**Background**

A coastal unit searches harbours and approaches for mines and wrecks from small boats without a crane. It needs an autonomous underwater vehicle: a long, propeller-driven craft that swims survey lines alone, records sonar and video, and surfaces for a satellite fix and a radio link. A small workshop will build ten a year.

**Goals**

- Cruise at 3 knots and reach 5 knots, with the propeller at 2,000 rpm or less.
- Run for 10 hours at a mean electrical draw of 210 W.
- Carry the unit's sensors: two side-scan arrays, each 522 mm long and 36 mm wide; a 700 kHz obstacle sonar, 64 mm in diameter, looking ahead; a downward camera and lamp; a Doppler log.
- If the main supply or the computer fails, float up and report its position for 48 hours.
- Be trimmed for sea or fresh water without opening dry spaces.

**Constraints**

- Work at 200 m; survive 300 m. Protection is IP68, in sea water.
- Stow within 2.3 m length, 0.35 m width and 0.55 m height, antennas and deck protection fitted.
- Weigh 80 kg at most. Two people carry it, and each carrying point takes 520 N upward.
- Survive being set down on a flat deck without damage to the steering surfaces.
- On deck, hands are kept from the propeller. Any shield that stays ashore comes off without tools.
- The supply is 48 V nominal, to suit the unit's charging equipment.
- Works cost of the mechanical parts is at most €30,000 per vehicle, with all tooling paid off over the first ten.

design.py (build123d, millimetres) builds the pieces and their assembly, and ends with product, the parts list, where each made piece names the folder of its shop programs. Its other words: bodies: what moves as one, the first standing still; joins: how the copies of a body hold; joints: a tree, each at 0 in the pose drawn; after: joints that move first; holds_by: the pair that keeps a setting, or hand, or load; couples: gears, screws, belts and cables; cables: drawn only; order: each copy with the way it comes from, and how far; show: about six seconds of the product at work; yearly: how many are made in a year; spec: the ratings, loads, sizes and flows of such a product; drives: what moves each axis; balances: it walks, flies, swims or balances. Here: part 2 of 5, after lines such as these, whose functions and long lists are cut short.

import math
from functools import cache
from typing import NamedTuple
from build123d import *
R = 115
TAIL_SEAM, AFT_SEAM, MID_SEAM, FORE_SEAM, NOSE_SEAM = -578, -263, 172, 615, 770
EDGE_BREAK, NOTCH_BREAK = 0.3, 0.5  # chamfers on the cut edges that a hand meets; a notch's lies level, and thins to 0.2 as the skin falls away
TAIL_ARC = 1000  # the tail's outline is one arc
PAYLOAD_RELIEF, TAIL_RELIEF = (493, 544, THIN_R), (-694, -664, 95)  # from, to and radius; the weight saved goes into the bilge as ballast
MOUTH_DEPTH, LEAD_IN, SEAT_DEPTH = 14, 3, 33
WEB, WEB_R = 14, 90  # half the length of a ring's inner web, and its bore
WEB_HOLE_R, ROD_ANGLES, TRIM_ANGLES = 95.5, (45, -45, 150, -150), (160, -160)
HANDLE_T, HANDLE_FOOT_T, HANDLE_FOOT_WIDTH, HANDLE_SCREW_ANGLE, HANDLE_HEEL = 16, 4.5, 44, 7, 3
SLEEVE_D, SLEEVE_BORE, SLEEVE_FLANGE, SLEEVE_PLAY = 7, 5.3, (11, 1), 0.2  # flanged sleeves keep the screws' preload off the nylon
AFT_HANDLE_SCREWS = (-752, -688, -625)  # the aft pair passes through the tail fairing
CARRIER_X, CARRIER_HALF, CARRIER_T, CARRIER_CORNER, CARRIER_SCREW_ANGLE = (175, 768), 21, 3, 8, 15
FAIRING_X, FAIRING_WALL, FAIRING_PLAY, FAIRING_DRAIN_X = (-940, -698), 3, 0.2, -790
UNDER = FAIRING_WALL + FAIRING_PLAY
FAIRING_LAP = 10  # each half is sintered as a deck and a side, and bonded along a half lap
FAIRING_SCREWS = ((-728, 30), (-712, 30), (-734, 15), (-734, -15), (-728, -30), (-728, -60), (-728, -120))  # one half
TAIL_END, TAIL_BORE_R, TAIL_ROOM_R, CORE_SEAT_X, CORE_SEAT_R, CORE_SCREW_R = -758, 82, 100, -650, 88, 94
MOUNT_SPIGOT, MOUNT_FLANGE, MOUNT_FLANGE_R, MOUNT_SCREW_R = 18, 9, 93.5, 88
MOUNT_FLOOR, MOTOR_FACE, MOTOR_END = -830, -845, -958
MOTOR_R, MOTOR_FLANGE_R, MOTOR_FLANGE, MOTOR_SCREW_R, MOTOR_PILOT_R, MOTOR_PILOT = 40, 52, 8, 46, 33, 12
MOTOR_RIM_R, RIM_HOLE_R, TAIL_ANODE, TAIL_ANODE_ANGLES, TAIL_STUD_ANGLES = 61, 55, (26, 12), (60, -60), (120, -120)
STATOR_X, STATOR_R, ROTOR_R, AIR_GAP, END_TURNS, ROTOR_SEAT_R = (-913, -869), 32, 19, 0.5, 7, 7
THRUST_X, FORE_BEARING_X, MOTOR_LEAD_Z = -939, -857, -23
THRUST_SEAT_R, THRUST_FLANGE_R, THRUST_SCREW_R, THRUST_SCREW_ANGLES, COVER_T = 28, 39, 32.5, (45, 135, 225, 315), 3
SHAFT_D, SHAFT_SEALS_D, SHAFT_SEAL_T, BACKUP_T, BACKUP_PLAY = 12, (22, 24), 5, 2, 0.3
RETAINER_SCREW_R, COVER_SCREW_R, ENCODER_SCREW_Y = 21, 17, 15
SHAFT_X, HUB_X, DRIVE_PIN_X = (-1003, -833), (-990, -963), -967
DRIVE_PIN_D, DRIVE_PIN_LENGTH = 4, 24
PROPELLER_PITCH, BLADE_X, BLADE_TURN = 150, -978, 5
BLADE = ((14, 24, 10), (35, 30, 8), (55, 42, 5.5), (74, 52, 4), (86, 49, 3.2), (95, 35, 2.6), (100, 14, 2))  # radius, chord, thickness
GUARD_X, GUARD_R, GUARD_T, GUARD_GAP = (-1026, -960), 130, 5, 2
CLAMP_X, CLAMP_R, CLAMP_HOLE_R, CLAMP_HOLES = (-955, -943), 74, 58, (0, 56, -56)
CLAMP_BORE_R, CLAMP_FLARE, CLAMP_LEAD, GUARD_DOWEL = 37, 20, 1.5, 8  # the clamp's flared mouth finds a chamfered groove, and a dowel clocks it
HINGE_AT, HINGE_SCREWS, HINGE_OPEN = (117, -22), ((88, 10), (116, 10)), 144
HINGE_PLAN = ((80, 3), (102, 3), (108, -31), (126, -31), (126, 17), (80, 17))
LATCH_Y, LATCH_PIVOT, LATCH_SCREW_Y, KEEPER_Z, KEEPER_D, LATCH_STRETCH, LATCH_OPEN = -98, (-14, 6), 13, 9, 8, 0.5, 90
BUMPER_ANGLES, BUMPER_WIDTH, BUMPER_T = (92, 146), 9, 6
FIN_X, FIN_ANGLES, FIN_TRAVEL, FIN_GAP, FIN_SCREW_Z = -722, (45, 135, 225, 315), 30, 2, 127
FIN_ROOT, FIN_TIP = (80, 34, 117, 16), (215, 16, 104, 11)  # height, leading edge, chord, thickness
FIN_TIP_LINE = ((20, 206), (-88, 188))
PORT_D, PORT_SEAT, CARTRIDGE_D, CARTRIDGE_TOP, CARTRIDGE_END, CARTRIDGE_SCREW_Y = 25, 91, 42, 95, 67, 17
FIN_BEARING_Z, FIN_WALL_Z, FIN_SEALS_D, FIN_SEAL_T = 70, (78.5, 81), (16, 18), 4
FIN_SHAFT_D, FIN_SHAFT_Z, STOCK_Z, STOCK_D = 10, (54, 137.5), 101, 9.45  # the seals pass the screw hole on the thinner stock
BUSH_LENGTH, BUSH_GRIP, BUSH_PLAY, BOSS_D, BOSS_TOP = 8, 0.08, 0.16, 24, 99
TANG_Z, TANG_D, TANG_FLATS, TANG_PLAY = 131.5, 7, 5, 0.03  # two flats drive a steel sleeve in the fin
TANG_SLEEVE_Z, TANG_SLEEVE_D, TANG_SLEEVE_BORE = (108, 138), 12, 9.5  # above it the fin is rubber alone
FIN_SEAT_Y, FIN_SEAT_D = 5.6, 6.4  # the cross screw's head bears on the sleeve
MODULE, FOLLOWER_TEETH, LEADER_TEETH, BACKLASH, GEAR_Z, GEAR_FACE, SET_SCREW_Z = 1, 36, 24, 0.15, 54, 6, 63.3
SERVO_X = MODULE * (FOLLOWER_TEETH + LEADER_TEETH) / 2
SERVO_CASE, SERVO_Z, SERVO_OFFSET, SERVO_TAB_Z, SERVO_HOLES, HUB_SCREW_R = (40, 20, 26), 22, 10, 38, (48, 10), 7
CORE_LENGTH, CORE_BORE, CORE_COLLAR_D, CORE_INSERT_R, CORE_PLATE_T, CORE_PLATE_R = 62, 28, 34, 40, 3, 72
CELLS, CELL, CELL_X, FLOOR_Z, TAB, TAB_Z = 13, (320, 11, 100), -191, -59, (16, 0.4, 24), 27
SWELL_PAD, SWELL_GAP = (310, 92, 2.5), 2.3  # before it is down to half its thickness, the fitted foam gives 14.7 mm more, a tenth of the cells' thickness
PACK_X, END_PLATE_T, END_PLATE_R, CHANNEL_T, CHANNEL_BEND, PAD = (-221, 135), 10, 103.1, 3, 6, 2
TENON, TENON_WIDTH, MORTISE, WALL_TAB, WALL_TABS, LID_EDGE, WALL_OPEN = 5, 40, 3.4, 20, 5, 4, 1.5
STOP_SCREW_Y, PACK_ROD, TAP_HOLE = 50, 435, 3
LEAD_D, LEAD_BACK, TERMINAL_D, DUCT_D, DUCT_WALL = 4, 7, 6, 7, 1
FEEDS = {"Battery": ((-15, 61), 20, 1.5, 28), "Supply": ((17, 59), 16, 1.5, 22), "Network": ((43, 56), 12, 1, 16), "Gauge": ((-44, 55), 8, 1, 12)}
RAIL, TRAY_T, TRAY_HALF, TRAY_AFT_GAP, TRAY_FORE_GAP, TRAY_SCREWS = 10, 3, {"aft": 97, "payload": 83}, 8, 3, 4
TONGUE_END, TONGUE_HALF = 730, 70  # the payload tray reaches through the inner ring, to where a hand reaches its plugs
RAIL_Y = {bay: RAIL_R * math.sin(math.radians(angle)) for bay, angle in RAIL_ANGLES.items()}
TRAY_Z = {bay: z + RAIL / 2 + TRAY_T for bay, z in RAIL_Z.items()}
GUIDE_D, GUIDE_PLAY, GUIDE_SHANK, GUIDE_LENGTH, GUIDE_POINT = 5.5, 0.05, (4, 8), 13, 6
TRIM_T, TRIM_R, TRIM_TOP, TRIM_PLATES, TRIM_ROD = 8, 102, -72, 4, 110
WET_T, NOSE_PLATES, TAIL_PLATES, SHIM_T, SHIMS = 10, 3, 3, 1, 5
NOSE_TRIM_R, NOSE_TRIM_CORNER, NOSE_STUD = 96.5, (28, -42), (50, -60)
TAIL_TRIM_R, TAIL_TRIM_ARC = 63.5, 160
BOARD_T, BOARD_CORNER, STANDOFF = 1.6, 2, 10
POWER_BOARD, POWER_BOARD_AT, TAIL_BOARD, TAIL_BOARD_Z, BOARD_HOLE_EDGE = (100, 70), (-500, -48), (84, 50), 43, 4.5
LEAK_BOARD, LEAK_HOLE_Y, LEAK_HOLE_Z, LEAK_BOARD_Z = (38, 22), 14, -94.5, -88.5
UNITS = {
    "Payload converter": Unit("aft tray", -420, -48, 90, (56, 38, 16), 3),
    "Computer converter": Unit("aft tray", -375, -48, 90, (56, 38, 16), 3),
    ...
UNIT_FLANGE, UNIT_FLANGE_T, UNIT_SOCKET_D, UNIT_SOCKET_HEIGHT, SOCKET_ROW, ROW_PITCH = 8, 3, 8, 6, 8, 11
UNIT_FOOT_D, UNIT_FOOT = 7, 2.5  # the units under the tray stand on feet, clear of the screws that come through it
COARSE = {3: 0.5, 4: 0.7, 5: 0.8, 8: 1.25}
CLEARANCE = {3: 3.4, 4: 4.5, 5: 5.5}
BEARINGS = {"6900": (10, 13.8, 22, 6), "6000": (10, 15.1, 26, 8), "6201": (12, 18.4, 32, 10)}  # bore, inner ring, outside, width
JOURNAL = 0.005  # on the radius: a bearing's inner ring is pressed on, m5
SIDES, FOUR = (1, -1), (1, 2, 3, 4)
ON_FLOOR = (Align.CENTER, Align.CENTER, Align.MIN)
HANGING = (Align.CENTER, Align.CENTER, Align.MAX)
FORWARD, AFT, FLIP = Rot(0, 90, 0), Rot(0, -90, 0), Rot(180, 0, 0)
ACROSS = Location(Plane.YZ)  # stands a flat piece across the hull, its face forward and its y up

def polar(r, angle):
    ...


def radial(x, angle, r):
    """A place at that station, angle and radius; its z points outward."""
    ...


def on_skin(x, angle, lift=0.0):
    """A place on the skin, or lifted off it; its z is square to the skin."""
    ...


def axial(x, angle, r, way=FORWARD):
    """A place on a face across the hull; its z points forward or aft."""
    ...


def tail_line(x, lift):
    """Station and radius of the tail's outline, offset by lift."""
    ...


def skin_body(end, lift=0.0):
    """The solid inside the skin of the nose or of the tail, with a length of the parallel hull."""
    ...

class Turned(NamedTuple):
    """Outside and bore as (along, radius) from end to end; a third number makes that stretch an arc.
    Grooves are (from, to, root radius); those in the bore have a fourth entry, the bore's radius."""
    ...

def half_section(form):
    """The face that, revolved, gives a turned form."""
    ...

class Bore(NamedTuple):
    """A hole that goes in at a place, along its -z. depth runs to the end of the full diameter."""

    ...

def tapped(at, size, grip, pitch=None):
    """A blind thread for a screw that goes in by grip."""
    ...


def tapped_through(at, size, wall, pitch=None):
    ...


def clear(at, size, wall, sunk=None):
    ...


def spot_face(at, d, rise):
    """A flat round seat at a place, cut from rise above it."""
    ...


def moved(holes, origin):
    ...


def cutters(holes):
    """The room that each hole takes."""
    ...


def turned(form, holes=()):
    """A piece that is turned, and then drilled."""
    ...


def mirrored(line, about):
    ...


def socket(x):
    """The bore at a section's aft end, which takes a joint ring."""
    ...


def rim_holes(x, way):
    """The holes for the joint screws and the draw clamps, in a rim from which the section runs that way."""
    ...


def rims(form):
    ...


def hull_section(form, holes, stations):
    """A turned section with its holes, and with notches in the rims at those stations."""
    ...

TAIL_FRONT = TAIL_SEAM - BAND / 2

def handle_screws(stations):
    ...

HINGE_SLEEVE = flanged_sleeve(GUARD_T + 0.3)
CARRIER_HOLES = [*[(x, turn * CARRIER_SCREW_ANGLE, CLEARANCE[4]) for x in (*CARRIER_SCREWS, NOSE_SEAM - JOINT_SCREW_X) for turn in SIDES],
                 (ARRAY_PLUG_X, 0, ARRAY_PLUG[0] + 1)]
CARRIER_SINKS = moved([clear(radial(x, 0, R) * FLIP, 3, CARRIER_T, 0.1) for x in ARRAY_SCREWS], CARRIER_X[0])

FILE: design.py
@cache
def make_array_carrier():
    with BuildPart() as part:
        with BuildSketch(Plane.XY.rotated((90 - CARRIER_HALF, 0, 0))):
            with Locations((0, R)):
                Rectangle(CARRIER_X[1] - CARRIER_X[0], CARRIER_T, align=Align.MIN)
        revolve(axis=Axis.X, revolution_arc=2 * CARRIER_HALF)
        fillet([e for e in part.edges() if abs(e.length - CARRIER_T) < 0.01], CARRIER_CORNER)
        chamfer(part.faces().sort_by(SortBy.AREA)[-1].edges(), EDGE_BREAK)
        for x, angle, d in CARRIER_HOLES:
            with Locations(radial(x - CARRIER_X[0], angle, R)):
                Hole(d / 2, 2 * CARRIER_T)
        add(cutters(CARRIER_SINKS), mode=Mode.SUBTRACT)
    return part.part


# ---------------------------------------------------------------- Tail housing and motor
FINS_AT = [Pos(FIN_X, 0, 0) * Rot(angle, 0, 0) for angle in FIN_ANGLES]
FAIRING_SCREWS_AT = [on_skin(x, angle + half) for half in (0, 180) for x, angle in FAIRING_SCREWS]
MOUNT_ANGLES, MOTOR_ANGLES, CORE_ANGLES, THIRDS = range(22, 360, 45), range(30, 360, 60), (0, 90, 180, 270), (0, 120, 240)
TAIL_HOUSING = Turned(
    [tail_line(TAIL_END, -UNDER), (*tail_line(FAIRING_X[1], -UNDER), TAIL_ARC - UNDER), tail_line(FAIRING_X[1], -EDGE_BREAK), tail_line(FAIRING_X[1] + EDGE_BREAK, 0),
     (*tail_line(TAIL_FRONT - EDGE_BREAK, 0), TAIL_ARC), tail_line(TAIL_FRONT, -EDGE_BREAK)],
    [(TAIL_END, TAIL_BORE_R + 0.8), (TAIL_END + 2.2, TAIL_BORE_R), (FAIRING_X[1], TAIL_BORE_R), (CORE_SEAT_X - 20, CORE_SEAT_R), (CORE_SEAT_X, CORE_SEAT_R),
     (CORE_SEAT_X, TAIL_ROOM_R), (TAIL_FRONT - SEAT_DEPTH, TAIL_ROOM_R), *mirrored(socket(0), TAIL_FRONT / 2)], [(*TAIL_RELIEF, TAIL_BORE_R)]).shifted(TAIL_SEAM)
TAIL_HOUSING_HOLES = moved([
    *rim_holes(TAIL_FRONT, -1),
    *[tapped(at * Pos(0, 0, -UNDER), 5, 16 - HANDLE_FOOT_T - SLEEVE_FLANGE[1] - UNDER) for at in handle_screws(AFT_HANDLE_SCREWS[:1])],
    *[tapped(at, 5, 12 - HANDLE_FOOT_T - SLEEVE_FLANGE[1]) for at in handle_screws(AFT_HANDLE_SCREWS[1:])],
    *[tapped(at * Pos(0, 0, -UNDER), 4, 10 - UNDER) for at in FAIRING_SCREWS_AT],
    *[tapped(axial(TAIL_END, angle, MOUNT_SCREW_R, AFT), 4, 16 - MOUNT_FLANGE) for angle in MOUNT_ANGLES],
    *[tapped(axial(CORE_SEAT_X, angle, CORE_SCREW_R), 4, 10 - CORE_PLATE_T) for angle in CORE_ANGLES],
], TAIL_SEAM)
CARTRIDGE_SCREWS_AT = [fin * Pos(0, side * CARTRIDGE_SCREW_Y, PORT_SEAT) for fin in FINS_AT for side in SIDES]
TAIL_HOUSING_PORTS = moved([
    *[spot_face(fin * Pos(0, 0, PORT_SEAT), CARTRIDGE_D + 1, 14) for fin in FINS_AT],
    *[Bore(fin * Pos(0, 0, PORT_SEAT), PORT_D, 13, sink=PORT_D + 1.4, reamed=True) for fin in FINS_AT],
    *[tapped(at, 3, 6) for at in CARTRIDGE_SCREWS_AT],
], TAIL_SEAM)


def make_tail_housing():
    return hull_section(TAIL_HOUSING, TAIL_HOUSING_HOLES + TAIL_HOUSING_PORTS, rims(TAIL_HOUSING)[1:])


@cache
def fairing_half():
    """One of two like halves that part through the upper starboard and the lower port fin."""
    aft, front = FAIRING_X[0], FAIRING_X[1] - 0.4
    with BuildPart() as part:
        with BuildSketch():
            with BuildLine():
                RadiusArc(tail_line(aft, 0), tail_line(front, 0), TAIL_ARC)
                RadiusArc(tail_line(aft + 8, -FAIRING_WALL), tail_line(front, -FAIRING_WALL), TAIL_ARC - FAIRING_WALL)
                Line(tail_line(front, 0), tail_line(front, -FAIRING_WALL))
                Polyline(tail_line(aft, 0), (aft, MOTOR_R + 0.3), (aft + 8, MOTOR_R + 0.3), tail_line(aft + 8, -FAIRING_WALL))
            make_face()
        revolve(axis=Axis.X)
        split(bisect_by=Plane.XY.offset(0.5))
        for angle in (-90, 0, 90):
            with Locations(radial(FIN_X, angle, R)):
                Hole(FIN_SHAFT_D / 2 + 1.5, 30)
        turn = FIN_ANGLES[0]
        add(cutters([*[clear(on_skin(x, angle + turn), 4, FAIRING_WALL) for x, angle in FAIRING_SCREWS],
                     *[Bore(Rot(turn, 0, 0) * at, SLEEVE_D + 3 * SLEEVE_PLAY, 5) for at in handle_screws(AFT_HANDLE_SCREWS[:1])],  # drains in the lower half
                     Bore(on_skin(FAIRING_DRAIN_X, turn), 7, 5)]), mode=Mode.SUBTRACT)
    return part.part


def fairing_panel(mode):
    """A half's deck, with the lap's inner tongue (INTERSECT), or its side (SUBTRACT)."""
    beside = (Align.MAX, Align.MAX, Align.MIN)
    with BuildPart() as deck_room:
        with Locations((TAIL_SEAM, FAIRING_LAP, 0)):
            Box(4 * R, 2 * R, 2 * R, align=beside)
        add(skin_body("tail", -FAIRING_WALL / 2), mode=Mode.INTERSECT)
        with Locations((TAIL_SEAM, 0, 0)):
            Box(4 * R, 2 * R, 2 * R, align=beside)
    with BuildPart() as part:
        add(fairing_half())
        add(deck_room.part, mode=mode)
    return part.part.transformed(offset=(-TAIL_SEAM, 0, 0))


@cache
def make_tail_fairing_deck():
    return fairing_panel(Mode.INTERSECT)


@cache
def make_tail_fairing_side():
    return fairing_panel(Mode.SUBTRACT)


MOUNT_FRONT, MOUNT_BACK, PILOT_END = TAIL_END + MOUNT_SPIGOT, TAIL_END - MOUNT_FLANGE, MOTOR_FACE - MOTOR_PILOT
FORE_SEAT_END = FORE_BEARING_X + BEARINGS["6000"][3] + 2  # the forward bearing floats
MOUNT_GROOVES = [(x, x + 3.3, TAIL_BORE_R - 2) for x in (TAIL_END + 4.5, TAIL_END + 10.5)]
PILOT_GROOVE = (MOTOR_FACE - 8, MOTOR_FACE - 4.7, MOTOR_PILOT_R - 2)
MOTOR_MOUNT = Turned(
    [(PILOT_END, MOTOR_PILOT_R - 0.6), (PILOT_END + 1.5, MOTOR_PILOT_R - 0.03), (MOTOR_FACE, MOTOR_PILOT_R - 0.03), (MOTOR_FACE, MOTOR_FLANGE_R),
     (MOUNT_FLOOR, MOTOR_FLANGE_R), (MOUNT_BACK, 80), (MOUNT_BACK, MOUNT_FLANGE_R), (TAIL_END, MOUNT_FLANGE_R), (TAIL_END, TAIL_BORE_R - 0.04),
     (MOUNT_FRONT - 1.5, TAIL_BORE_R - 0.04), (MOUNT_FRONT, TAIL_BORE_R - 0.6)],
    [(PILOT_END, 13.5), (PILOT_END + 0.5, 13), (FORE_SEAT_END, 13), (FORE_SEAT_END, 10), (MOUNT_FLOOR, 10), (MOUNT_FLOOR, 44),
     (MOUNT_BACK + 4, 75), (MOUNT_FRONT, 75)], [*MOUNT_GROOVES, PILOT_GROOVE]).shifted(MOTOR_FACE)
ENCODER_SCREWS_AT = [Pos(MOUNT_FLOOR, side * ENCODER_SCREW_Y, 0) * FORWARD for side in SIDES]
MOTOR_MOUNT_HOLES = moved([
    *[clear(axial(TAIL_END, angle, MOUNT_SCREW_R), 4, MOUNT_FLANGE) for angle in MOUNT_ANGLES],
    *[tapped(axial(MOTOR_FACE, angle, MOTOR_SCREW_R, AFT), 4, 16 - MOTOR_FLANGE) for angle in MOTOR_ANGLES],
    *[tapped(at, 3, 5) for at in ENCODER_SCREWS_AT],
    Bore(Pos(PILOT_END, 0, MOTOR_LEAD_Z) * AFT, 8, MOUNT_FLOOR - PILOT_END + 0.5),
], MOTOR_FACE)


def make_motor_mount():
    """The pressure hull's aft end cap; it carries the forward bearing and the encoder"""
    return turned(MOTOR_MOUNT, MOTOR_MOUNT_HOLES)


THRUST_FACE = THRUST_X + BEARINGS["6201"][3]
CLAMP_GROOVE = (CLAMP_X[0] - 0.1, CLAMP_X[1] + 0.1, CLAMP_BORE_R)
MOTOR_HOUSING = Turned(
    [(MOTOR_END, MOTOR_R - 0.5), (MOTOR_END + 0.5, MOTOR_R), (MOTOR_FACE - MOTOR_FLANGE, MOTOR_R), (MOTOR_FACE - MOTOR_FLANGE, MOTOR_RIM_R), (MOTOR_FACE, MOTOR_RIM_R)],
    [(MOTOR_END, THRUST_SEAT_R + 0.8), (MOTOR_END + 2.2, THRUST_SEAT_R), (THRUST_FACE, THRUST_SEAT_R), (THRUST_FACE, 30.5), (STATOR_X[0], 30.5),
     (STATOR_X[0], STATOR_R + 0.02), (PILOT_END - 4, STATOR_R + 0.02), (PILOT_END - 1, MOTOR_PILOT_R), (MOTOR_FACE - 2.2, MOTOR_PILOT_R), (MOTOR_FACE, MOTOR_PILOT_R + 0.8)],
    [CLAMP_GROOVE]).shifted(MOTOR_FACE)
GUARD_DOWEL_AT = radial(sum(CLAMP_X) / 2, 0, CLAMP_BORE_R)
TAIL_ANODES_AT, TAIL_STUDS_AT = ([axial(MOTOR_FACE - MOTOR_FLANGE, angle, RIM_HOLE_R, AFT) for angle in angles] for angles in (TAIL_ANODE_ANGLES, TAIL_STUD_ANGLES))
THRUST_SCREWS_AT = [axial(MOTOR_END, angle, THRUST_SCREW_R, AFT) for angle in THRUST_SCREW_ANGLES]
MOTOR_HOUSING_HOLES = moved([
    *[clear(axial(MOTOR_FACE, angle, MOTOR_SCREW_R), 4, MOTOR_FLANGE) for angle in MOTOR_ANGLES],
    *[tapped_through(at, 4, MOTOR_FLANGE) for at in TAIL_ANODES_AT + TAIL_STUDS_AT],
    *[tapped(at, 3, 8 - COVER_T) for at in THRUST_SCREWS_AT],
    Bore(GUARD_DOWEL_AT, 2.98, GUARD_DOWEL / 2 + 1, reamed=True),
], MOTOR_FACE)


def make_motor_housing():
    """Seats for the stator and the thrust cartridge; its flange carries the anodes and the trim plates"""
    flanks = MOTOR_HOUSING.grooves[0][:2]
    with BuildPart() as part:
        revolve(half_section(MOTOR_HOUSING), Axis.X)
        chamfer([e for e in part.edges().filter_by(GeomType.CIRCLE) if abs(e.radius - MOTOR_R) < 0.01 and min(abs(e.arc_center.X - x) for x in flanks) < 0.01], CLAMP_LEAD)
        add(cutters(MOTOR_HOUSING_HOLES), mode=Mode.SUBTRACT)
    return part.part


def seal_seats(floor, diameters, width, way):
    """The stepped bore for two seals and their back-up ring, from the wall at floor to the outer seal's mouth."""
    inner, outer = (d / 2 for d in diameters)
    return [(floor, inner), (floor + way * (width - 0.2), inner), (floor + way * width, inner + 0.2), (floor + way * width, outer), (floor + way * (2 * width + BACKUP_T - 0.3), outer)]


def backup_ring(shaft, outside):
    return Turned([(0, outside / 2 - 0.05), (BACKUP_T, outside / 2 - 0.05)], [(0, (shaft + BACKUP_PLAY) / 2), (BACKUP_T, (shaft + BACKUP_PLAY) / 2)], axis="Z")


SHAFT_WALL_X, SHAFT_WAY, COVER_D = (MOTOR_END + 2 * SHAFT_SEAL_T + BACKUP_T, THRUST_X - 2.5), SHAFT_D + 0.4, 46
THRUST_GROOVE = (MOTOR_END + 14, MOTOR_END + 17.3, THRUST_SEAT_R - 2)
THRUST_CARTRIDGE = Turned(  # seats for a bearing 6201 and for seals of 12 x 22 and 12 x 24
    [(MOTOR_END - COVER_T, THRUST_FLANGE_R - 0.5), (MOTOR_END - COVER_T + 0.5, THRUST_FLANGE_R), (MOTOR_END, THRUST_FLANGE_R), (MOTOR_END, THRUST_SEAT_R - 0.02),
     (THRUST_FACE - 1.5, THRUST_SEAT_R - 0.02), (THRUST_FACE, THRUST_SEAT_R - 0.6)],
    [(MOTOR_END - COVER_T, COVER_D / 2 + 0.3), (MOTOR_END, COVER_D / 2 + 0.3), (MOTOR_END, SHAFT_SEALS_D[1] / 2 + 0.3), *seal_seats(SHAFT_WALL_X[0], SHAFT_SEALS_D, SHAFT_SEAL_T, -1)[::-1],
     (SHAFT_WALL_X[0], SHAFT_WAY / 2), (SHAFT_WALL_X[1], SHAFT_WAY / 2), (SHAFT_WALL_X[1], 13.5), (THRUST_X, 13.5), (THRUST_X, 16), (THRUST_FACE - 0.5, 16), (THRUST_FACE, 16.5)],
    [THRUST_GROOVE]).shifted(MOTOR_END)
THRUST_CARTRIDGE_HOLES = moved([
    *[clear(at * Pos(0, 0, COVER_T), 3, COVER_T, 0) for at in THRUST_SCREWS_AT],
    *[tapped(axial(THRUST_FACE, angle, RETAINER_SCREW_R), 3, 5) for angle in THIRDS],
    *[tapped(axial(MOTOR_END, angle, COVER_SCREW_R, AFT), 3, 5) for angle in THIRDS],
], MOTOR_END)
SHAFT_BACKUP = backup_ring(SHAFT_D, SHAFT_SEALS_D[1])


def make_thrust_cartridge():
    """With its four screws out it comes aft with the shaft, the rotor and both bearings; the stator stays"""
    return turned(THRUST_CARTRIDGE, THRUST_CARTRIDGE_HOLES)


def make_shaft_backup_ring():
    return turned(SHAFT_BACKUP)


def washer_plate(bore, outside, pitch_r, sunk=None):
    with BuildPart() as part:
        Cylinder(outside / 2, COVER_T, align=ON_FLOOR)
        Hole(bore / 2, COVER_T)
        add(cutters(plate_holes(pitch_r, sunk)), mode=Mode.SUBTRACT)
    return part.part


def plate_holes(pitch_r, sunk=None):
    return [clear(Pos(*polar(pitch_r, angle), COVER_T), 3, COVER_T, sunk) for angle in THIRDS]


RETAINER, SEAL_COVER = (27, 54, RETAINER_SCREW_R), (14, COVER_D, COVER_SCREW_R, 0)


def make_bearing_retainer():
    return washer_plate(*RETAINER)


def make_seal_cover():
    return washer_plate(*SEAL_COVER)


WASHER_SEAT = HUB_X[0] + 0.1  # the nut nips the hub against the pin, and is then drawn tight on this shoulder
SEAL_TRACK_R = 5.99  # plunge-ground, under 0.01 of hard chrome; the thrust bearing passes over it without scoring it
PROPELLER_SHAFT = Turned(  # journals for bearings 6201 and 6000, a groove for a circlip DIN 471 12 x 1
    [(SHAFT_X[0], 3.2), (SHAFT_X[0] + 0.8, 4), (WASHER_SEAT, 4), (WASHER_SEAT, 4.7), (WASHER_SEAT + 0.3, 5), (HUB_X[1] + 0.5, 5), (HUB_X[1] + 0.5, 5.5),
     (HUB_X[1] + 2, SEAL_TRACK_R), (THRUST_X - 1, SEAL_TRACK_R), (THRUST_X - 0.1, 6 + JOURNAL), (THRUST_FACE, 6 + JOURNAL),
     (THRUST_FACE, 8.5), (STATOR_X[0], 8.5), (STATOR_X[0], ROTOR_SEAT_R - 0.02), (FORE_BEARING_X - 0.5, ROTOR_SEAT_R - 0.02),
     (FORE_BEARING_X, ROTOR_SEAT_R - 0.5), (FORE_BEARING_X, 5 + JOURNAL), (SHAFT_X[1] - 0.5, 5 + JOURNAL), (SHAFT_X[1], 4.5)],
    grooves=[(THRUST_X - 1.1, THRUST_X, 5.75), (WASHER_SEAT - 2, WASHER_SEAT, 3.1)]).shifted(THRUST_FACE)
SHAFT_THREAD = (SHAFT_X[0] - THRUST_FACE, WASHER_SEAT - 2 - THRUST_FACE, 8, COARSE[8])
PROPELLER_SHAFT_HOLES = moved([Bore(radial(DRIVE_PIN_X, 0, 5), DRIVE_PIN_D - 0.02, 13, reamed=True), Bore(Pos(SHAFT_X[1], 0, 0) * FORWARD, 6.1, 3)], THRUST_FACE)


def make_propeller_shaft():
    return turned(PROPELLER_SHAFT, PROPELLER_SHAFT_HOLES)


def foil(chord, thickness, plane):
    """A NACA four-digit section with its leading edge at the plane's origin, trailing along -x, and a blunt trailing edge."""
    naca = lambda u: 5 * (0.2969 * math.sqrt(u) - 0.126 * u - 0.3516 * u**2 + 0.2843 * u**3 - 0.1036 * u**4)
    side = [(-chord * u, (thickness - 0.4) * naca(u) + 0.6 * u) for u in (1, 0.8, 0.6, 0.4, 0.25, 0.12, 0.04, 0.01)]
    points = [plane.from_local_coords(p) for p in (*side, (0, 0), *[(x, -y) for x, y in side[::-1]])]
    return Wire([Edge.make_spline(points), Edge.make_line(points[-1], points[0])])


def make_propeller():
    """Three right-handed blades of even pitch on a hub; a cross pin in its slot drives it and takes its thrust."""
    sections = []
    for r, chord, thickness in BLADE:
        way = Vector(PROPELLER_PITCH, -2 * math.pi * r, 0).normalized()
        sections.append(foil(chord, thickness, Plane(Vector(0, 0, r) + way * chord / 2, way, (0, 0, 1))))
    blade = Solid.make_loft(sections)
    aft, front = (x - BLADE_X for x in HUB_X)
    with BuildPart() as part:
        revolve(half_section(Turned([(aft, 15), (aft + 5, 19), (front - 1, 21), (front, 20)])), Axis.X)
        with Locations(*[Rot(angle, 0, 0) for angle in THIRDS]):
            add(blade)
        Cylinder(5.15, 60, rotation=(0, 90, 0), mode=Mode.SUBTRACT)
        with Locations((front, 0, 0)):
            Box(2 * (HUB_X[1] - DRIVE_PIN_X) + DRIVE_PIN_D, DRIVE_PIN_D + 0.3, DRIVE_PIN_LENGTH + 2, mode=Mode.SUBTRACT)
    return part.part


# ---------------------------------------------------------------- Propeller guard, in an upper and a lower half
# It keeps hands from the blades on deck, and comes off before launch without a tool: the latch is pulled off its keeper,
# the lower half swings down on the hinge, and the upper half lifts out of its groove.
CLAMP_T = CLAMP_X[1] - CLAMP_X[0]
CLAMP_HOLES_XY = [polar(CLAMP_HOLE_R, 90 + angle) for angle in CLAMP_HOLES]
GUARD_CLAMP_HOLES = [*[tapped_through(Pos(x, y, CLAMP_T), 4, CLAMP_T) for x, y in CLAMP_HOLES_XY],
                     Bore(Pos(0, CLAMP_BORE_R, CLAMP_T / 2) * Rot(90, 0, 0), 3.2, GUARD_DOWEL / 2 + 1, sink=5.2)]


def clamp_plan():
    (side, high), mouth = polar(CLAMP_BORE_R, CLAMP_FLARE), CLAMP_BORE_R / polar(1, CLAMP_FLARE)[0]
    with BuildSketch() as plan:
        with BuildLine():
            ThreePointArc((side, high), (0, CLAMP_BORE_R), (-side, high))
            Polyline((-side, high), (-mouth, 0), (-CLAMP_R, 0))
            ThreePointArc((-CLAMP_R, 0), (0, CLAMP_R), (CLAMP_R, 0))
            Polyline((CLAMP_R, 0), (mouth, 0), (side, high))
        make_face()
        split(bisect_by=Plane.ZX.offset(GUARD_GAP))
    return plan.sketch


@cache
def make_guard_clamp():
    with BuildPart() as part:
        extrude(clamp_plan(), CLAMP_T, dir=(0, 0, 1))
        add(cutters(GUARD_CLAMP_HOLES), mode=Mode.SUBTRACT)
    return part.part


def guard_disc(holes):
    """holes: (x, y, diameter), besides those for the clamp."""
    with BuildPart() as part:
        with BuildSketch() as face:
            Circle(GUARD_R)
            Circle(MOTOR_R + 1, mode=Mode.SUBTRACT)
            split(bisect_by=Plane.ZX.offset(GUARD_GAP))
            for x, y, d in [*[(*p, CLEARANCE[4]) for p in CLAMP_HOLES_XY], *holes]:
                with Locations((x, y)):
                    Circle(d / 2, mode=Mode.SUBTRACT)
        extrude(face.sketch, GUARD_T, dir=(0, 0, 1))
    return part.part


BRACKET_SCREWS = [(LATCH_Y + side * LATCH_SCREW_Y, LATCH_PIVOT[0]) for side in SIDES]


def make_upper_guard_disc():
    return guard_disc([(*p, CLEARANCE[4]) for p in (*HINGE_SCREWS, (LATCH_Y, KEEPER_Z))])


def make_lower_guard_disc():
    return guard_disc([(-HINGE_AT[0], -HINGE_AT[1], SLEEVE_D + SLEEVE_PLAY), *[(-y, -z, CLEARANCE[4]) for y, z in BRACKET_SCREWS]])


GUARD_ARC = 180 - 2 * math.degrees(GUARD_GAP / GUARD_R)


def ring_sector(inner, outer, arc, height):
    """A part of a ring about z, symmetric about +y."""
    with BuildPart() as part:
        with BuildSketch(Plane.XZ.rotated((0, 0, 90 - arc / 2))):
            with Locations((inner, 0)):
                Rectangle(outer - inner, height, align=Align.MIN)
        revolve(revolution_arc=arc)
    return part.part


@cache
def make_guard_ring():
    return ring_sector(GUARD_R - GUARD_T, GUARD_R, GUARD_ARC, GUARD_X[1] - GUARD_X[0] - GUARD_T)


@cache
def make_guard_end():
    """Half of the disc that closes the ring from astern"""
    with BuildPart() as part:
        with BuildSketch() as face:
            Circle(GUARD_R)
            split(bisect_by=Plane.ZX.offset(GUARD_GAP))
        extrude(face.sketch, GUARD_T, dir=(0, 0, 1))
    return part.part


def make_guard_bumper():
    return ring_sector(GUARD_R - BUMPER_WIDTH, GUARD_R, BUMPER_ANGLES[1] - BUMPER_ANGLES[0], BUMPER_T)


HINGE_HOLES = [tapped_through(Pos(*HINGE_AT, CLAMP_T), 5, CLAMP_T), *[tapped_through(Pos(*p, CLAMP_T), 4, CLAMP_T) for p in HINGE_SCREWS]]


def make_guard_hinge():
    """Screwed to the upper disc; the lower one turns on a sleeve at its foot."""
    with BuildPart() as part:
        with BuildSketch() as plan:
            Polygon(*HINGE_PLAN, align=None)
            fillet(plan.vertices(), 4)
        extrude(amount=CLAMP_T, dir=(0, 0, 1))
        add(cutters(HINGE_HOLES), mode=Mode.SUBTRACT)
    return part.part


def make_hinge_sleeve():
    return turned(HINGE_SLEEVE)


# ---------------------------------------------------------------- Fins and their drives
FIN_SCREW_AT = Pos(0, FIN_SEAT_Y, 0) * Rot(-90, 0, 0)  # the fin and its sleeve count their heights from the cross screw
FIN_SEAT = spot_face(FIN_SCREW_AT, FIN_SEAT_D, 2)
FIN_WINDOW = spot_face(FIN_SCREW_AT * Pos(0, 0, -1), FIN_SEAT_D, 3)  # the rubber leaves the sleeve bare round the screw's head
SLEEVE_FOOT, SLEEVE_STEP, SLEEVE_TOP = (z - FIN_SCREW_Z for z in (TANG_SLEEVE_Z[0], TANG_Z, TANG_SLEEVE_Z[1]))


def fin_blade():
    (front, high), (back, low) = FIN_TIP_LINE
    with BuildPart() as part:
        add(Solid.make_loft([foil(chord, thickness, Plane((edge, 0, z - FIN_SCREW_Z))) for z, edge, chord, thickness in (FIN_ROOT, FIN_TIP)]))
        split(bisect_by=Plane((front, 0, high - FIN_SCREW_Z), z_dir=(high - low, 0, back - front)))
        with Locations(Pos(TAIL_SEAM - FIN_X, 0, R - TAIL_ARC - FIN_SCREW_Z) * Rot(90, 0, 0)):  # the root follows the tail
            Cylinder(TAIL_ARC + FIN_GAP, 40, mode=Mode.SUBTRACT)
    return part.part


@cache
def make_fin():
    """Rubber of 90 Shore A, vulcanised onto its sleeve. Five knots bend its tip by about 5 mm; on deck it folds aside until the hull lands."""
    with BuildPart() as part:
        add(fin_blade())
        with Locations((0, 0, SLEEVE_TOP)):
            Cylinder(TANG_SLEEVE_D / 2, TANG_SLEEVE_Z[1] - FIN_ROOT[0], align=HANGING, mode=Mode.SUBTRACT)
        add(cutters([FIN_WINDOW]), mode=Mode.SUBTRACT)
    return part.part


TANG_SLEEVE = Turned([(SLEEVE_FOOT, TANG_SLEEVE_D / 2), (SLEEVE_TOP, TANG_SLEEVE_D / 2)],
                     [(SLEEVE_FOOT, TANG_SLEEVE_BORE / 2 + 0.4), (SLEEVE_FOOT + 0.4, TANG_SLEEVE_BORE / 2), (SLEEVE_STEP, TANG_SLEEVE_BORE / 2),
                      (SLEEVE_STEP, TANG_FLATS / 2), (SLEEVE_TOP, TANG_FLATS / 2)], axis="Z")
TANG_SLEEVE_HOLES = [FIN_SEAT, clear(FIN_SCREW_AT, 3, 2)]
TANG_SLOT = (TANG_FLATS + TANG_PLAY, TANG_D + 0.1, 1)  # width, length and corner


@cache
def make_tang_sleeve():
    """The fin's core: its bore takes the side load from the shaft, and its slot the torque"""
    with BuildPart() as part:
        revolve(half_section(TANG_SLEEVE), Axis.Z)
        with BuildSketch():
            RectangleRounded(*TANG_SLOT)
        extrude(amount=SLEEVE_TOP, mode=Mode.SUBTRACT)
        add(cutters(TANG_SLEEVE_HOLES), mode=Mode.SUBTRACT)
    return part.part


CARTRIDGE_GROOVE = (86, 88, PORT_D / 2 - 1.2)
CIRCLIP_Z, BEARING_TOP, BEARING_R = FIN_BEARING_Z - 1, FIN_BEARING_Z + BEARINGS["6900"][3], BEARINGS["6900"][2] / 2
FIN_WAY, BUSH_SEAT_R = FIN_SHAFT_D + BACKUP_PLAY, FIN_SEALS_D[1] / 2

CARTRIDGE = Turned(  # seats for a bearing 6900, a circlip DIN 472 22 x 1, seals of 10 x 16 and 10 x 18, and the bush
    [(CARTRIDGE_END, PORT_D / 2 - 0.5), (CARTRIDGE_END + 1.4, PORT_D / 2 - 0.02), (PORT_SEAT, PORT_D / 2 - 0.02), (PORT_SEAT, CARTRIDGE_D / 2), (CARTRIDGE_TOP, CARTRIDGE_D / 2),
     (CARTRIDGE_TOP, BOSS_D / 2), (BOSS_TOP - 1, BOSS_D / 2), (BOSS_TOP, BOSS_D / 2 - 1)],
    [(CARTRIDGE_END, BEARING_R + 0.3), (CARTRIDGE_END + 0.3, BEARING_R), (BEARING_TOP, BEARING_R), (BEARING_TOP, BEARING_R - 2), (FIN_WALL_Z[0], BEARING_R - 2),
     (FIN_WALL_Z[0], FIN_WAY / 2), (FIN_WALL_Z[1], FIN_WAY / 2), *seal_seats(FIN_WALL_Z[1], FIN_SEALS_D, FIN_SEAL_T, 1)[:-1], (BOSS_TOP - 0.4, BUSH_SEAT_R), (BOSS_TOP, BUSH_SEAT_R + 0.4)],
    [CARTRIDGE_GROOVE, (CIRCLIP_Z - 0.1, FIN_BEARING_Z, BEARING_R + 0.5, BEARING_R)], "Z").shifted(PORT_SEAT)
CARTRIDGE_HOLES = [clear(Pos(0, side * CARTRIDGE_SCREW_Y, CARTRIDGE_TOP - PORT_SEAT), 3, CARTRIDGE_TOP - PORT_SEAT) for side in SIDES]
FIN_BACKUP = backup_ring(FIN_SHAFT_D, FIN_SEALS_D[1])


@cache
def make_fin_cartridge():
    return turned(CARTRIDGE, CARTRIDGE_HOLES)


@cache
def make_fin_backup_ring():
    return turned(FIN_BACKUP)


BUSH_R, BUSH_BORE_R = BUSH_SEAT_R + BUSH_GRIP / 2, (FIN_SHAFT_D + BUSH_PLAY) / 2
BUSH = Turned([(0, BUSH_R - 0.3), (0.3, BUSH_R), (BUSH_LENGTH, BUSH_R)], [(0, BUSH_BORE_R), (BUSH_LENGTH, BUSH_BORE_R)], axis="Z")


@cache
def make_fin_bush():
    """The shaft's outer bearing, 22 mm from the ball bearing. It holds the seals in, and the tail fairing keeps it from coming out"""
    return turned(BUSH)


SHAFT_R, COLLAR_D, COLLAR_TOP = FIN_SHAFT_D / 2, 12.5, BEARING_TOP + 1.5
FIN_SHAFT = Turned(  # a journal for a bearing 6900, and a plunge-ground track for seals and bush
    [(FIN_SHAFT_Z[0], SHAFT_R - 0.5), (FIN_SHAFT_Z[0] + 0.5, SHAFT_R + JOURNAL), (BEARING_TOP, SHAFT_R + JOURNAL), (BEARING_TOP, COLLAR_D / 2),
     (COLLAR_TOP, COLLAR_D / 2), (COLLAR_TOP, SHAFT_R), (STOCK_Z, SHAFT_R), (STOCK_Z + 1.5, STOCK_D / 2), (TANG_Z - 1.5, STOCK_D / 2), (TANG_Z - 0.5, TANG_D / 2),
     (FIN_SHAFT_Z[1] - 1, TANG_D / 2), (FIN_SHAFT_Z[1], TANG_FLATS / 2 - 0.2)], axis="Z").shifted(BEARING_TOP)
FIN_SHAFT_HOLES = [tapped_through(Pos(0, -STOCK_D / 2, FIN_SCREW_Z - BEARING_TOP) * Rot(90, 0, 0), 3, STOCK_D)]
SHAFT_FLAT, SHAFT_FLAT_LENGTH, TANG_FLAT_Z, TANG_LENGTH = 4.3, 6, TANG_Z - 0.5, 8


@cache
def make_fin_shaft():
    """Of cold-drawn bar, which yields at 380 MPa. A fin that folds right over bends it to about 120 MPa, from whatever height the vehicle is set down."""
    with BuildPart() as part:
        revolve(half_section(FIN_SHAFT), Axis.Z)
        with Locations((SHAFT_FLAT + 1, 0, SET_SCREW_Z - BEARING_TOP)):  # the flat for the gear's set screw
            Box(2, FIN_SHAFT_D, SHAFT_FLAT_LENGTH, mode=Mode.SUBTRACT)
        with Locations(*[(side * (TANG_FLATS / 2 + 1), 0, TANG_FLAT_Z - BEARING_TOP) for side in SIDES]):
            Box(2, FIN_SHAFT_D, TANG_LENGTH, align=ON_FLOOR, mode=Mode.SUBTRACT)
        add(cutters(FIN_SHAFT_HOLES), mode=Mode.SUBTRACT)
    return part.part


def involute_gear(teeth):
    """Teeth of 20 degrees, one of them on +x."""
    pitch = MODULE * teeth / 2
    base, tip, root = pitch * math.cos(math.radians(20)), pitch + MODULE, pitch - 1.25 * MODULE
    roll = lambda r: math.tan(a := math.acos(min(base / r, 1))) - a
    half = lambda r: math.degrees((math.pi * MODULE / 2 - BACKLASH) / (2 * pitch) + roll(pitch) - roll(r))
    radii = [root + (tip - root) * k / 5 for k in range(6)]
    edges = []
    for k in range(teeth):
        middle, step = 360 * k / teeth, 360 / teeth
        rise, fall = ([Vector(*polar(r, middle + side * half(r))) for r in radii] for side in (-1, 1))
        edges += [Edge.make_spline(rise), Edge.make_three_point_arc(rise[-1], polar(tip, middle), fall[-1]), Edge.make_spline(fall[::-1]),
                  Edge.make_three_point_arc(fall[0], polar(root, middle + step / 2), polar(root, middle + step - half(root)))]
    return Face(Wire(edges))


FOLLOWER_R, LEADER_R = (MODULE * (teeth / 2 + 1) for teeth in (FOLLOWER_TEETH, LEADER_TEETH))
FOLLOWER_TOP, FOLLOWER_HUB_R = FIN_BEARING_Z - GEAR_Z, 11
MARK_D, MARK_INSET = 1.5, 4.5  # the two gears' timing holes face each other with the fin at zero
FOLLOWER = Turned([(0, FOLLOWER_R), (GEAR_FACE, FOLLOWER_R), (GEAR_FACE, FOLLOWER_HUB_R), (FOLLOWER_TOP - 3.5, FOLLOWER_HUB_R),
                   (FOLLOWER_TOP - 3.5, COLLAR_D / 2), (FOLLOWER_TOP, COLLAR_D / 2)],
                  [(0, SHAFT_R + 0.015), (FOLLOWER_TOP - 0.3, SHAFT_R + 0.015), (FOLLOWER_TOP, SHAFT_R + 0.3)], axis="Z")
FOLLOWER_HOLES = [tapped_through(Pos(FOLLOWER_HUB_R, 0, SET_SCREW_Z - GEAR_Z) * FORWARD, 4, FOLLOWER_HUB_R - SHAFT_R),
                  Bore(Pos(FOLLOWER_R - MARK_INSET, 0, 0) * FLIP, MARK_D, GEAR_FACE + 0.5)]


@cache
def make_follower_gear():
    with BuildPart() as part:
        revolve(half_section(FOLLOWER), Axis.Z)
        extrude(involute_gear(FOLLOWER_TEETH), FOLLOWER_TOP, dir=(0, 0, 1), mode=Mode.INTERSECT)
        add(cutters(FOLLOWER_HOLES), mode=Mode.SUBTRACT)
    return part.part


LEADER = Turned([(0, LEADER_R), (GEAR_FACE, LEADER_R)], [(0, 3.3), (0.3, 3.01), (GEAR_FACE, 3.01)], axis="Z")
LEADER_HOLES = [*[clear(Pos(0, side * HUB_SCREW_R, GEAR_FACE), 3, GEAR_FACE) for side in SIDES],
                Bore(Pos(*polar(LEADER_R - MARK_INSET, 180 - 180 / LEADER_TEETH), GEAR_FACE), MARK_D, GEAR_FACE + 0.5)]


@cache
def make_leader_gear():
    with BuildPart() as part:
        revolve(half_section(LEADER), Axis.Z)
        extrude(involute_gear(LEADER_TEETH), GEAR_FACE, dir=(0, 0, 1), mode=Mode.INTERSECT)
        add(cutters(LEADER_HOLES), mode=Mode.SUBTRACT)
    return part.part


SERVO_MIDDLE = FIN_X + SERVO_X + SERVO_OFFSET
CORE_INSERTS_AT = [axial(CORE_SEAT_X, angle, CORE_INSERT_R) for angle in CORE_ANGLES if angle != 180]
SERVO_SCREWS_AT = [radial(SERVO_MIDDLE, angle, SERVO_TAB_Z) * Pos(a * SERVO_HOLES[0] / 2, b * SERVO_HOLES[1] / 2, 0) for angle in FIN_ANGLES for a in SIDES for b in SIDES]
# The gears' centre distance runs along x, from the core's seat; their backlash takes up 0.4 of error in it.
SERVO_CORE_HOLES = moved([*[Bore(at, 2.2, 12) for at in SERVO_SCREWS_AT], *[Bore(at, 5, 10) for at in CORE_INSERTS_AT]], CORE_SEAT_X)


def make_servo_core():
    """Holds the four servos round a passage for their leads and the motor's"""
    with BuildPart() as part:
        with BuildSketch(Plane.YZ) as section:
            Rectangle(2 * SERVO_TAB_Z, 2 * SERVO_TAB_Z, rotation=FIN_ANGLES[0])
            fillet(section.vertices(), 16)
            Circle(CORE_BORE / 2, mode=Mode.SUBTRACT)
        extrude(amount=-CORE_LENGTH)
        with BuildSketch(Plane.YZ):  # a collar keeps the leads off the plate's edge
            Circle(CORE_COLLAR_D / 2)
            Circle(CORE_BORE / 2, mode=Mode.SUBTRACT)
        extrude(amount=CORE_PLATE_T + 1.5)
        with Locations(*[radial(SERVO_MIDDLE - CORE_SEAT_X, angle, SERVO_TAB_Z) for angle in FIN_ANGLES]):
            Box(SERVO_CASE[0] + 0.5, SERVO_CASE[1] + 0.5, SERVO_TAB_Z - SERVO_Z + 0.5, align=HANGING, mode=Mode.SUBTRACT)
            Box(SERVO_CASE[0] - 6, 10, SERVO_TAB_Z - 6, align=HANGING, mode=Mode.SUBTRACT)
        add(cutters(SERVO_CORE_HOLES), mode=Mode.SUBTRACT)
    return part.part


# ---------------------------------------------------------------- Chassis, battery and boards
CELL_PITCH = CELL[1] + SWELL_GAP
CELLS_Y = [(k - (CELLS - 1) / 2) * CELL_PITCH for k in range(CELLS)]
PACK_HALF = (CELLS * CELL_PITCH + SWELL_GAP) / 2
LID_Z = FLOOR_Z + CELL[2] + 2 * PAD
FLOORS = {"aft tray": Pos(0, 0, TRAY_Z["aft"]), "underside": Pos(0, 0, TRAY_Z["aft"] - TRAY_T - UNIT_FOOT) * FLIP, "payload tray": Pos(0, 0, TRAY_Z["payload"]),
          "lid": Pos(0, 0, LID_Z + CHANNEL_T), "core plate": Pos(CORE_SEAT_X + CORE_PLATE_T, 0, 0) * ACROSS}


def unit_place(unit):
    return Pos(unit.x, unit.y, 0) * Rot(0, 0, unit.turn)


def unit_screws(unit):
    length, width, _ = unit.size
    return [Pos(a * (length + UNIT_FLANGE) / 2, b * (width / 2 - 6), 0) for a in SIDES for b in SIDES]


def unit_sockets(unit):
    rows = 2 if unit.sockets > SOCKET_ROW else 1
    columns = math.ceil(unit.sockets / rows)
    pitch = min((unit.size[0] - 12) / max(columns - 1, 1), 30)
    return [Pos((k % columns - (columns - 1) / 2) * pitch, ((rows - 1) / 2 - k // columns) * ROW_PITCH, unit.size[2]) for k in range(unit.sockets)]


def unit_threads(floor, thickness, origin=0):
    """The tapped holes in a floor, for all the units that stand on it or hang under it."""
    face = Pos(-origin, 0, 0) * (FLIP if floor == "underside" else Pos(0, 0, thickness))
    return [tapped_through(face * unit_place(unit) * screw, 3, thickness) for unit in UNITS.values() if unit.on == floor for screw in unit_screws(unit)]


def board_holes(size):
    return [(a * (size[0] / 2 - BOARD_HOLE_EDGE), b * (size[1] / 2 - BOARD_HOLE_EDGE)) for a in SIDES for b in SIDES]


def bare_board(size, holes):
    with BuildPart() as part:
        with BuildSketch():
            RectangleRounded(*size, BOARD_CORNER)
            with Locations(*holes):
                Circle(1.6, mode=Mode.SUBTRACT)
        extrude(amount=BOARD_T)
    return part.part


LEAK_HOLES = [(side * LEAK_HOLE_Y, LEAK_HOLE_Z - LEAK_BOARD_Z) for side in SIDES]


def make_power_board():
    return bare_board(POWER_BOARD, board_holes(POWER_BOARD))


def make_tail_board():
    return bare_board(TAIL_BOARD, board_holes(TAIL_BOARD))


@cache
def make_leak_probe():
    return bare_board(LEAK_BOARD, LEAK_HOLES)


CORE_ARM = 22
TAIL_STANDOFFS = [(x, y + TAIL_BOARD_Z) for x, y in board_holes(TAIL_BOARD)]
CORE_PLATE_HOLES = [*unit_threads("core plate", CORE_PLATE_T), *[Bore(Pos(x, y, CORE_PLATE_T), 4.2, CORE_PLATE_T + 0.5) for x, y in TAIL_STANDOFFS]]


def core_plate_plan():
    with BuildSketch() as plan:
        RectangleRounded(2 * CORE_PLATE_R - 44, 2 * CORE_PLATE_R, 8)
        for turn in (0, 90):
            SlotOverall(2 * TAIL_ROOM_R - 0.6, CORE_ARM, rotation=turn)
        fillet([v for v in plan.vertices() if abs(min(abs(v.X), abs(v.Y)) - CORE_ARM / 2) < 0.01 and Vector(v).length < CORE_PLATE_R + 2], 6)
        Circle(CORE_COLLAR_D / 2 + 0.3, mode=Mode.SUBTRACT)
        with Locations(*[polar(CORE_SCREW_R, angle) for angle in CORE_ANGLES], *[(at.position.Y, at.position.Z) for at in CORE_INSERTS_AT]):
            Circle(CLEARANCE[4] / 2, mode=Mode.SUBTRACT)
    return plan.sketch


def make_core_plate():
    """Carries the servo core behind it, and the tail board and the motor drive in front; its four arms centre it in the housing."""
    with BuildPart() as part:
        extrude(core_plate_plan(), CORE_PLATE_T, dir=(0, 0, 1))
        add(cutters(CORE_PLATE_HOLES), mode=Mode.SUBTRACT)
    return part.part


BAYS = {"aft": (TAIL_SEAM + WEB, AFT_SEAM - WEB), "payload": (MID_SEAM + WEB, FORE_SEAM - WEB)}
RAIL_END_PLAY, DOWEL_SEAT = 1, 3.98


def rail_length(bay):
    return BAYS[bay][1] - BAYS[bay][0] - RAIL_END_PLAY


def tray_screws(bay):
    first, last = TRAY_AFT_GAP + 14, rail_length(bay) - 19
    return [round(first + (last - first) * k / (TRAY_SCREWS - 1)) for k in range(TRAY_SCREWS)]


def rail_holes(bay):
    return [tapped(AFT, 5, 12), Bore(Pos(rail_length(bay), 0, 0) * FORWARD, DOWEL_SEAT, GUIDE_SHANK[1] + 2, reamed=True),
            *[tapped_through(Pos(x, 0, RAIL / 2), 3, RAIL) for x in tray_screws(bay)]]


@cache
def rail(bay):
    """Screwed to the ring behind it; a guide pin in its front end enters the ring ahead as the hull is closed."""
    with BuildPart() as part:
        Box(rail_length(bay), RAIL, RAIL, align=(Align.MIN, Align.CENTER, Align.CENTER))
        add(cutters(rail_holes(bay)), mode=Mode.SUBTRACT)
    return part.part


def make_aft_rail():
    return rail("aft")


def make_payload_rail():
    return rail("payload")


GUIDE_R = (GUIDE_D - GUIDE_PLAY) / 2
GUIDE_PIN = Turned([(-GUIDE_SHANK[1], GUIDE_SHANK[0] / 2 - 0.3), (0.8 - GUIDE_SHANK[1], GUIDE_SHANK[0] / 2 + 0.005), (0, GUIDE_SHANK[0] / 2 + 0.005), (0, GUIDE_R),
                    (GUIDE_LENGTH - GUIDE_POINT, GUIDE_R), (GUIDE_LENGTH, 0.4)], axis="Z")


@cache
def make_guide_pin():
    """Its point finds the ring's hole from 2.6 mm aside, and lifts the drooping rail into it."""
    return turned(GUIDE_PIN)


POWER_STANDOFFS = [(x + POWER_BOARD_AT[0], y + POWER_BOARD_AT[1]) for x, y in board_holes(POWER_BOARD)]
INERTIAL_DOWELS = [(UNITS["Inertial unit"].x + side * (UNITS["Inertial unit"].size[0] + UNIT_FLANGE) / 2, 0) for side in SIDES]
TRAY_SLOT_AT, TRAY_SLOT = (-485, -5), (60, 11, 4)  # place, and length, width and corner of the slot for the leads from under the aft tray


def tray_holes(bay):
    start = BAYS[bay][0]
    if bay == "aft":
        more = [*[Bore(Pos(x - start, y, TRAY_T), 4.2, TRAY_T + 0.5) for x, y in POWER_STANDOFFS], *unit_threads("underside", TRAY_T, start)]
    else:
        more = [Bore(Pos(x - start, y, TRAY_T), DOWEL_SEAT, TRAY_T + 2, reamed=True) for x, y in INERTIAL_DOWELS]
    return unit_threads(f"{bay} tray", TRAY_T, start) + more


def tray_plan(bay):
    start, end = BAYS[bay]
    with BuildSketch() as plan:
        with Locations((TRAY_AFT_GAP, 0)):
            Rectangle(end - start - TRAY_AFT_GAP - TRAY_FORE_GAP, 2 * TRAY_HALF[bay], align=(Align.MIN, Align.CENTER))
            if bay == "payload":
                Rectangle(TONGUE_END - start - TRAY_AFT_GAP, 2 * TONGUE_HALF, align=(Align.MIN, Align.CENTER))
        fillet(plan.vertices(), 2.5)
        with Locations(*[(x, side * RAIL_Y[bay]) for x in tray_screws(bay) for side in SIDES]):
            Circle(CLEARANCE[3] / 2, mode=Mode.SUBTRACT)
        if bay == "aft":
            with Locations((TRAY_SLOT_AT[0] - start, TRAY_SLOT_AT[1])):
                RectangleRounded(*TRAY_SLOT, mode=Mode.SUBTRACT)
    return plan.sketch


def tray(bay):
    with BuildPart() as part:
        extrude(tray_plan(bay), TRAY_T, dir=(0, 0, 1))
        add(cutters(tray_holes(bay)), mode=Mode.SUBTRACT)
    return part.part


def make_aft_tray():
    return tray("aft")


def make_payload_tray():
    return tray("payload")


def rod_places(angles):
    """(y, z) of the rods that pass through a ring's web."""
    return [(-polar(WEB_HOLE_R, angle)[1], polar(WEB_HOLE_R, angle)[0]) for angle in angles]


TRIM_HOLES = [clear(Pos(y, z, TRIM_T), 4, TRIM_T) for y, z in rod_places(TRIM_ANGLES)]


@cache
def make_trim_weight():
    with BuildPart() as part:
        with BuildSketch() as plan:
            Circle(TRIM_R)
            split(bisect_by=Plane.XZ.offset(-TRIM_TOP))
            fillet([v for v in plan.vertices() if abs(v.Y - TRIM_TOP) < 0.01], 3)
        extrude(amount=TRIM_T)
        add(cutters(TRIM_HOLES), mode=Mode.SUBTRACT)
    return part.part


NOSE_TRIM_HOLES = [clear(Pos(*NOSE_STUD, WET_T), 4, WET_T)]


@cache
def nose_trim(thickness):
    """The stack lies in the bulkhead's collar, which keeps it from turning, and draws off its stud beside the camera."""
    with BuildPart() as part:
        with BuildSketch() as plan:
            Circle(NOSE_TRIM_R)
            with Locations(NOSE_TRIM_CORNER):
                Rectangle(R, R, align=(Align.MIN, Align.MAX), mode=Mode.INTERSECT)
            fillet(plan.vertices(), 3)
        extrude(amount=thickness)
        add(cutters(NOSE_TRIM_HOLES), mode=Mode.SUBTRACT)
    return part.part


def make_nose_trim_plate():
    return nose_trim(WET_T)


def make_trim_shim():
    return nose_trim(SHIM_T)


TAIL_TRIM_HOLES = [clear(Pos(*polar(RIM_HOLE_R, 90 + angle), WET_T), 4, WET_T) for angle in TAIL_STUD_ANGLES]


@cache
def make_tail_trim_plate():
    """Hangs under the motor housing; two notches clear the heads of the motor's screws."""
    corner = polar(2 * TAIL_TRIM_R, TAIL_TRIM_ARC / 2 - 90)
    with BuildPart() as part:
        with BuildSketch() as plan:
            Circle(TAIL_TRIM_R)
            Circle(MOTOR_R + 1, mode=Mode.SUBTRACT)
            Polygon((0, 0), (-corner[0], corner[1]), (0, -2 * R), corner, align=None, mode=Mode.INTERSECT)
            fillet([v for v in plan.vertices() if v.Y < -1], 2)
            for angle in MOTOR_ANGLES[2:4]:
                with Locations(polar(MOTOR_SCREW_R - 5, 90 + angle)):
                    SlotCenterToCenter(10, 9, rotation=90 + angle, mode=Mode.SUBTRACT)
        extrude(amount=WET_T)
        add(cutters(TAIL_TRIM_HOLES), mode=Mode.SUBTRACT)
    return part.part


PACK_LENGTH = PACK_X[1] - PACK_X[0]
CELL_MIDDLE = (FLOOR_Z + LID_Z) / 2
MORTISES = [(0, FLOOR_Z - CHANNEL_T / 2, 0), (0, LID_Z + CHANNEL_T / 2, 0), *[(side * (PACK_HALF + CHANNEL_T / 2), CELL_MIDDLE, 90) for side in SIDES]]
MORTISE_LENGTH, MORTISE_DEPTH = TENON_WIDTH + MORTISE + 0.4, TENON + 0.5
BILGE_NOTCH = 9
END_PLATE_HOLES = [*[clear(Pos(y, z, END_PLATE_T), 4, END_PLATE_T) for y, z in rod_places(ROD_ANGLES)],
                   *[clear(Pos(side * STOP_SCREW_Y, CELL_MIDDLE, END_PLATE_T), 4, END_PLATE_T) for side in SIDES],
                   *[tapped_through(Pos(*place, END_PLATE_T), size, END_PLATE_T, pitch) for place, size, pitch, _ in FEEDS.values()]]


def end_plate_plan():
    with BuildSketch() as plan:
        Circle(END_PLATE_R)
        with Locations((0, -END_PLATE_R)):
            Circle(BILGE_NOTCH, mode=Mode.SUBTRACT)
    return plan.sketch


def mortises():
    with BuildSketch(Plane.XY.offset(END_PLATE_T)) as slots:
        for y, z, turn in MORTISES:
            with Locations((y, z)):
                SlotOverall(MORTISE_LENGTH, MORTISE, rotation=turn)
    return slots.sketch


@cache
def make_battery_end_plate():
    """The fore one rests in the next ring's turned bore, so nothing touches the tube. Mortises take channel and lid; a notch lets leaked water reach the probe."""
    with BuildPart() as part:
        extrude(end_plate_plan(), END_PLATE_T, dir=(0, 0, 1))
        extrude(mortises(), MORTISE_DEPTH, dir=(0, 0, -1), mode=Mode.SUBTRACT)
        add(cutters(END_PLATE_HOLES), mode=Mode.SUBTRACT)
    return part.part


WALL_TABS_X = [PACK_LENGTH * (k + 0.5) / WALL_TABS for k in range(WALL_TABS)]


def make_battery_channel():
    """The brake leaves its walls WALL_OPEN degrees open, so that the stack drops in and is squeezed as it sinks.

    Two clamps then draw them upright, and their tabs enter slots of the lid, which ties them against the cells' swelling."""
    t = CHANNEL_T
    with BuildPart() as part:
        with BuildSketch(Plane.YZ):
            with Locations((0, FLOOR_Z - t)):
                RectangleRounded(2 * (PACK_HALF + t), 3 * CELL[2], CHANNEL_BEND + t, align=(Align.CENTER, Align.MIN))
            with Locations((0, FLOOR_Z)):
                RectangleRounded(2 * PACK_HALF, 3 * CELL[2], CHANNEL_BEND, align=(Align.CENTER, Align.MIN), mode=Mode.SUBTRACT)
            split(bisect_by=Plane.XZ.offset(-LID_Z))
        extrude(amount=PACK_LENGTH)
        with BuildSketch(Plane.YZ.offset(-TENON)):
            for y, z, turn in (MORTISES[0], *MORTISES[2:]):
                with Locations((y, z)):
                    Rectangle(TENON_WIDTH, t, rotation=turn)
        extrude(amount=PACK_LENGTH + 2 * TENON)
        with Locations(*[(x, side * (PACK_HALF + t / 2), LID_Z) for x in WALL_TABS_X for side in SIDES]):
            Box(WALL_TAB, t, t, align=ON_FLOOR)
    return part.part


LID_HOLES = unit_threads("lid", CHANNEL_T, PACK_X[0])
LID_WINDOW_X, LID_WINDOW = CELL_X - TAB[0] + 3, (10, 154, 4)  # for the balance wires
LINK_T, LEAD_X = 0.8, CELL_X - TAB[0] - LEAD_BACK
LEAD_Y = CELLS_Y[-1] + (TAB[1] + LINK_T) / 2


def lid_plan():
    with BuildSketch() as plan:
        with Locations((PACK_LENGTH / 2, 0)):
            Rectangle(PACK_LENGTH, 2 * (PACK_HALF + CHANNEL_T + LID_EDGE))
            Rectangle(PACK_LENGTH + 2 * TENON, TENON_WIDTH)
        with Locations((LID_WINDOW_X - PACK_X[0], 0)):
            RectangleRounded(*LID_WINDOW, mode=Mode.SUBTRACT)
        with Locations(*[(x, side * (PACK_HALF + CHANNEL_T / 2)) for x in WALL_TABS_X for side in SIDES]):
            SlotCenterToCenter(WALL_TAB + 0.4, MORTISE, mode=Mode.SUBTRACT)
        with Locations(*[(LEAD_X - PACK_X[0], side * LEAD_Y) for side in SIDES]):
            Circle(DUCT_D / 2, mode=Mode.SUBTRACT)
    return plan.sketch


def make_battery_lid():
    with BuildPart() as part:
        extrude(lid_plan(), CHANNEL_T, dir=(0, 0, 1))
        add(cutters(LID_HOLES), mode=Mode.SUBTRACT)
    return part.part


def block(size):
    with BuildPart() as part:
        Box(*size, align=ON_FLOOR)
    return part.part


LONG_PAD, END_PAD = (CELL[0] - 20, PACK_HALF - CHANNEL_BEND - 1, PAD + 1), (2 * PACK_HALF - 10, CELL[2] - 20, 8)  # foam, squeezed by a quarter to a third
CELL_STOP = (2 * PACK_HALF - 2, 15, CELL_X - PACK_X[0])
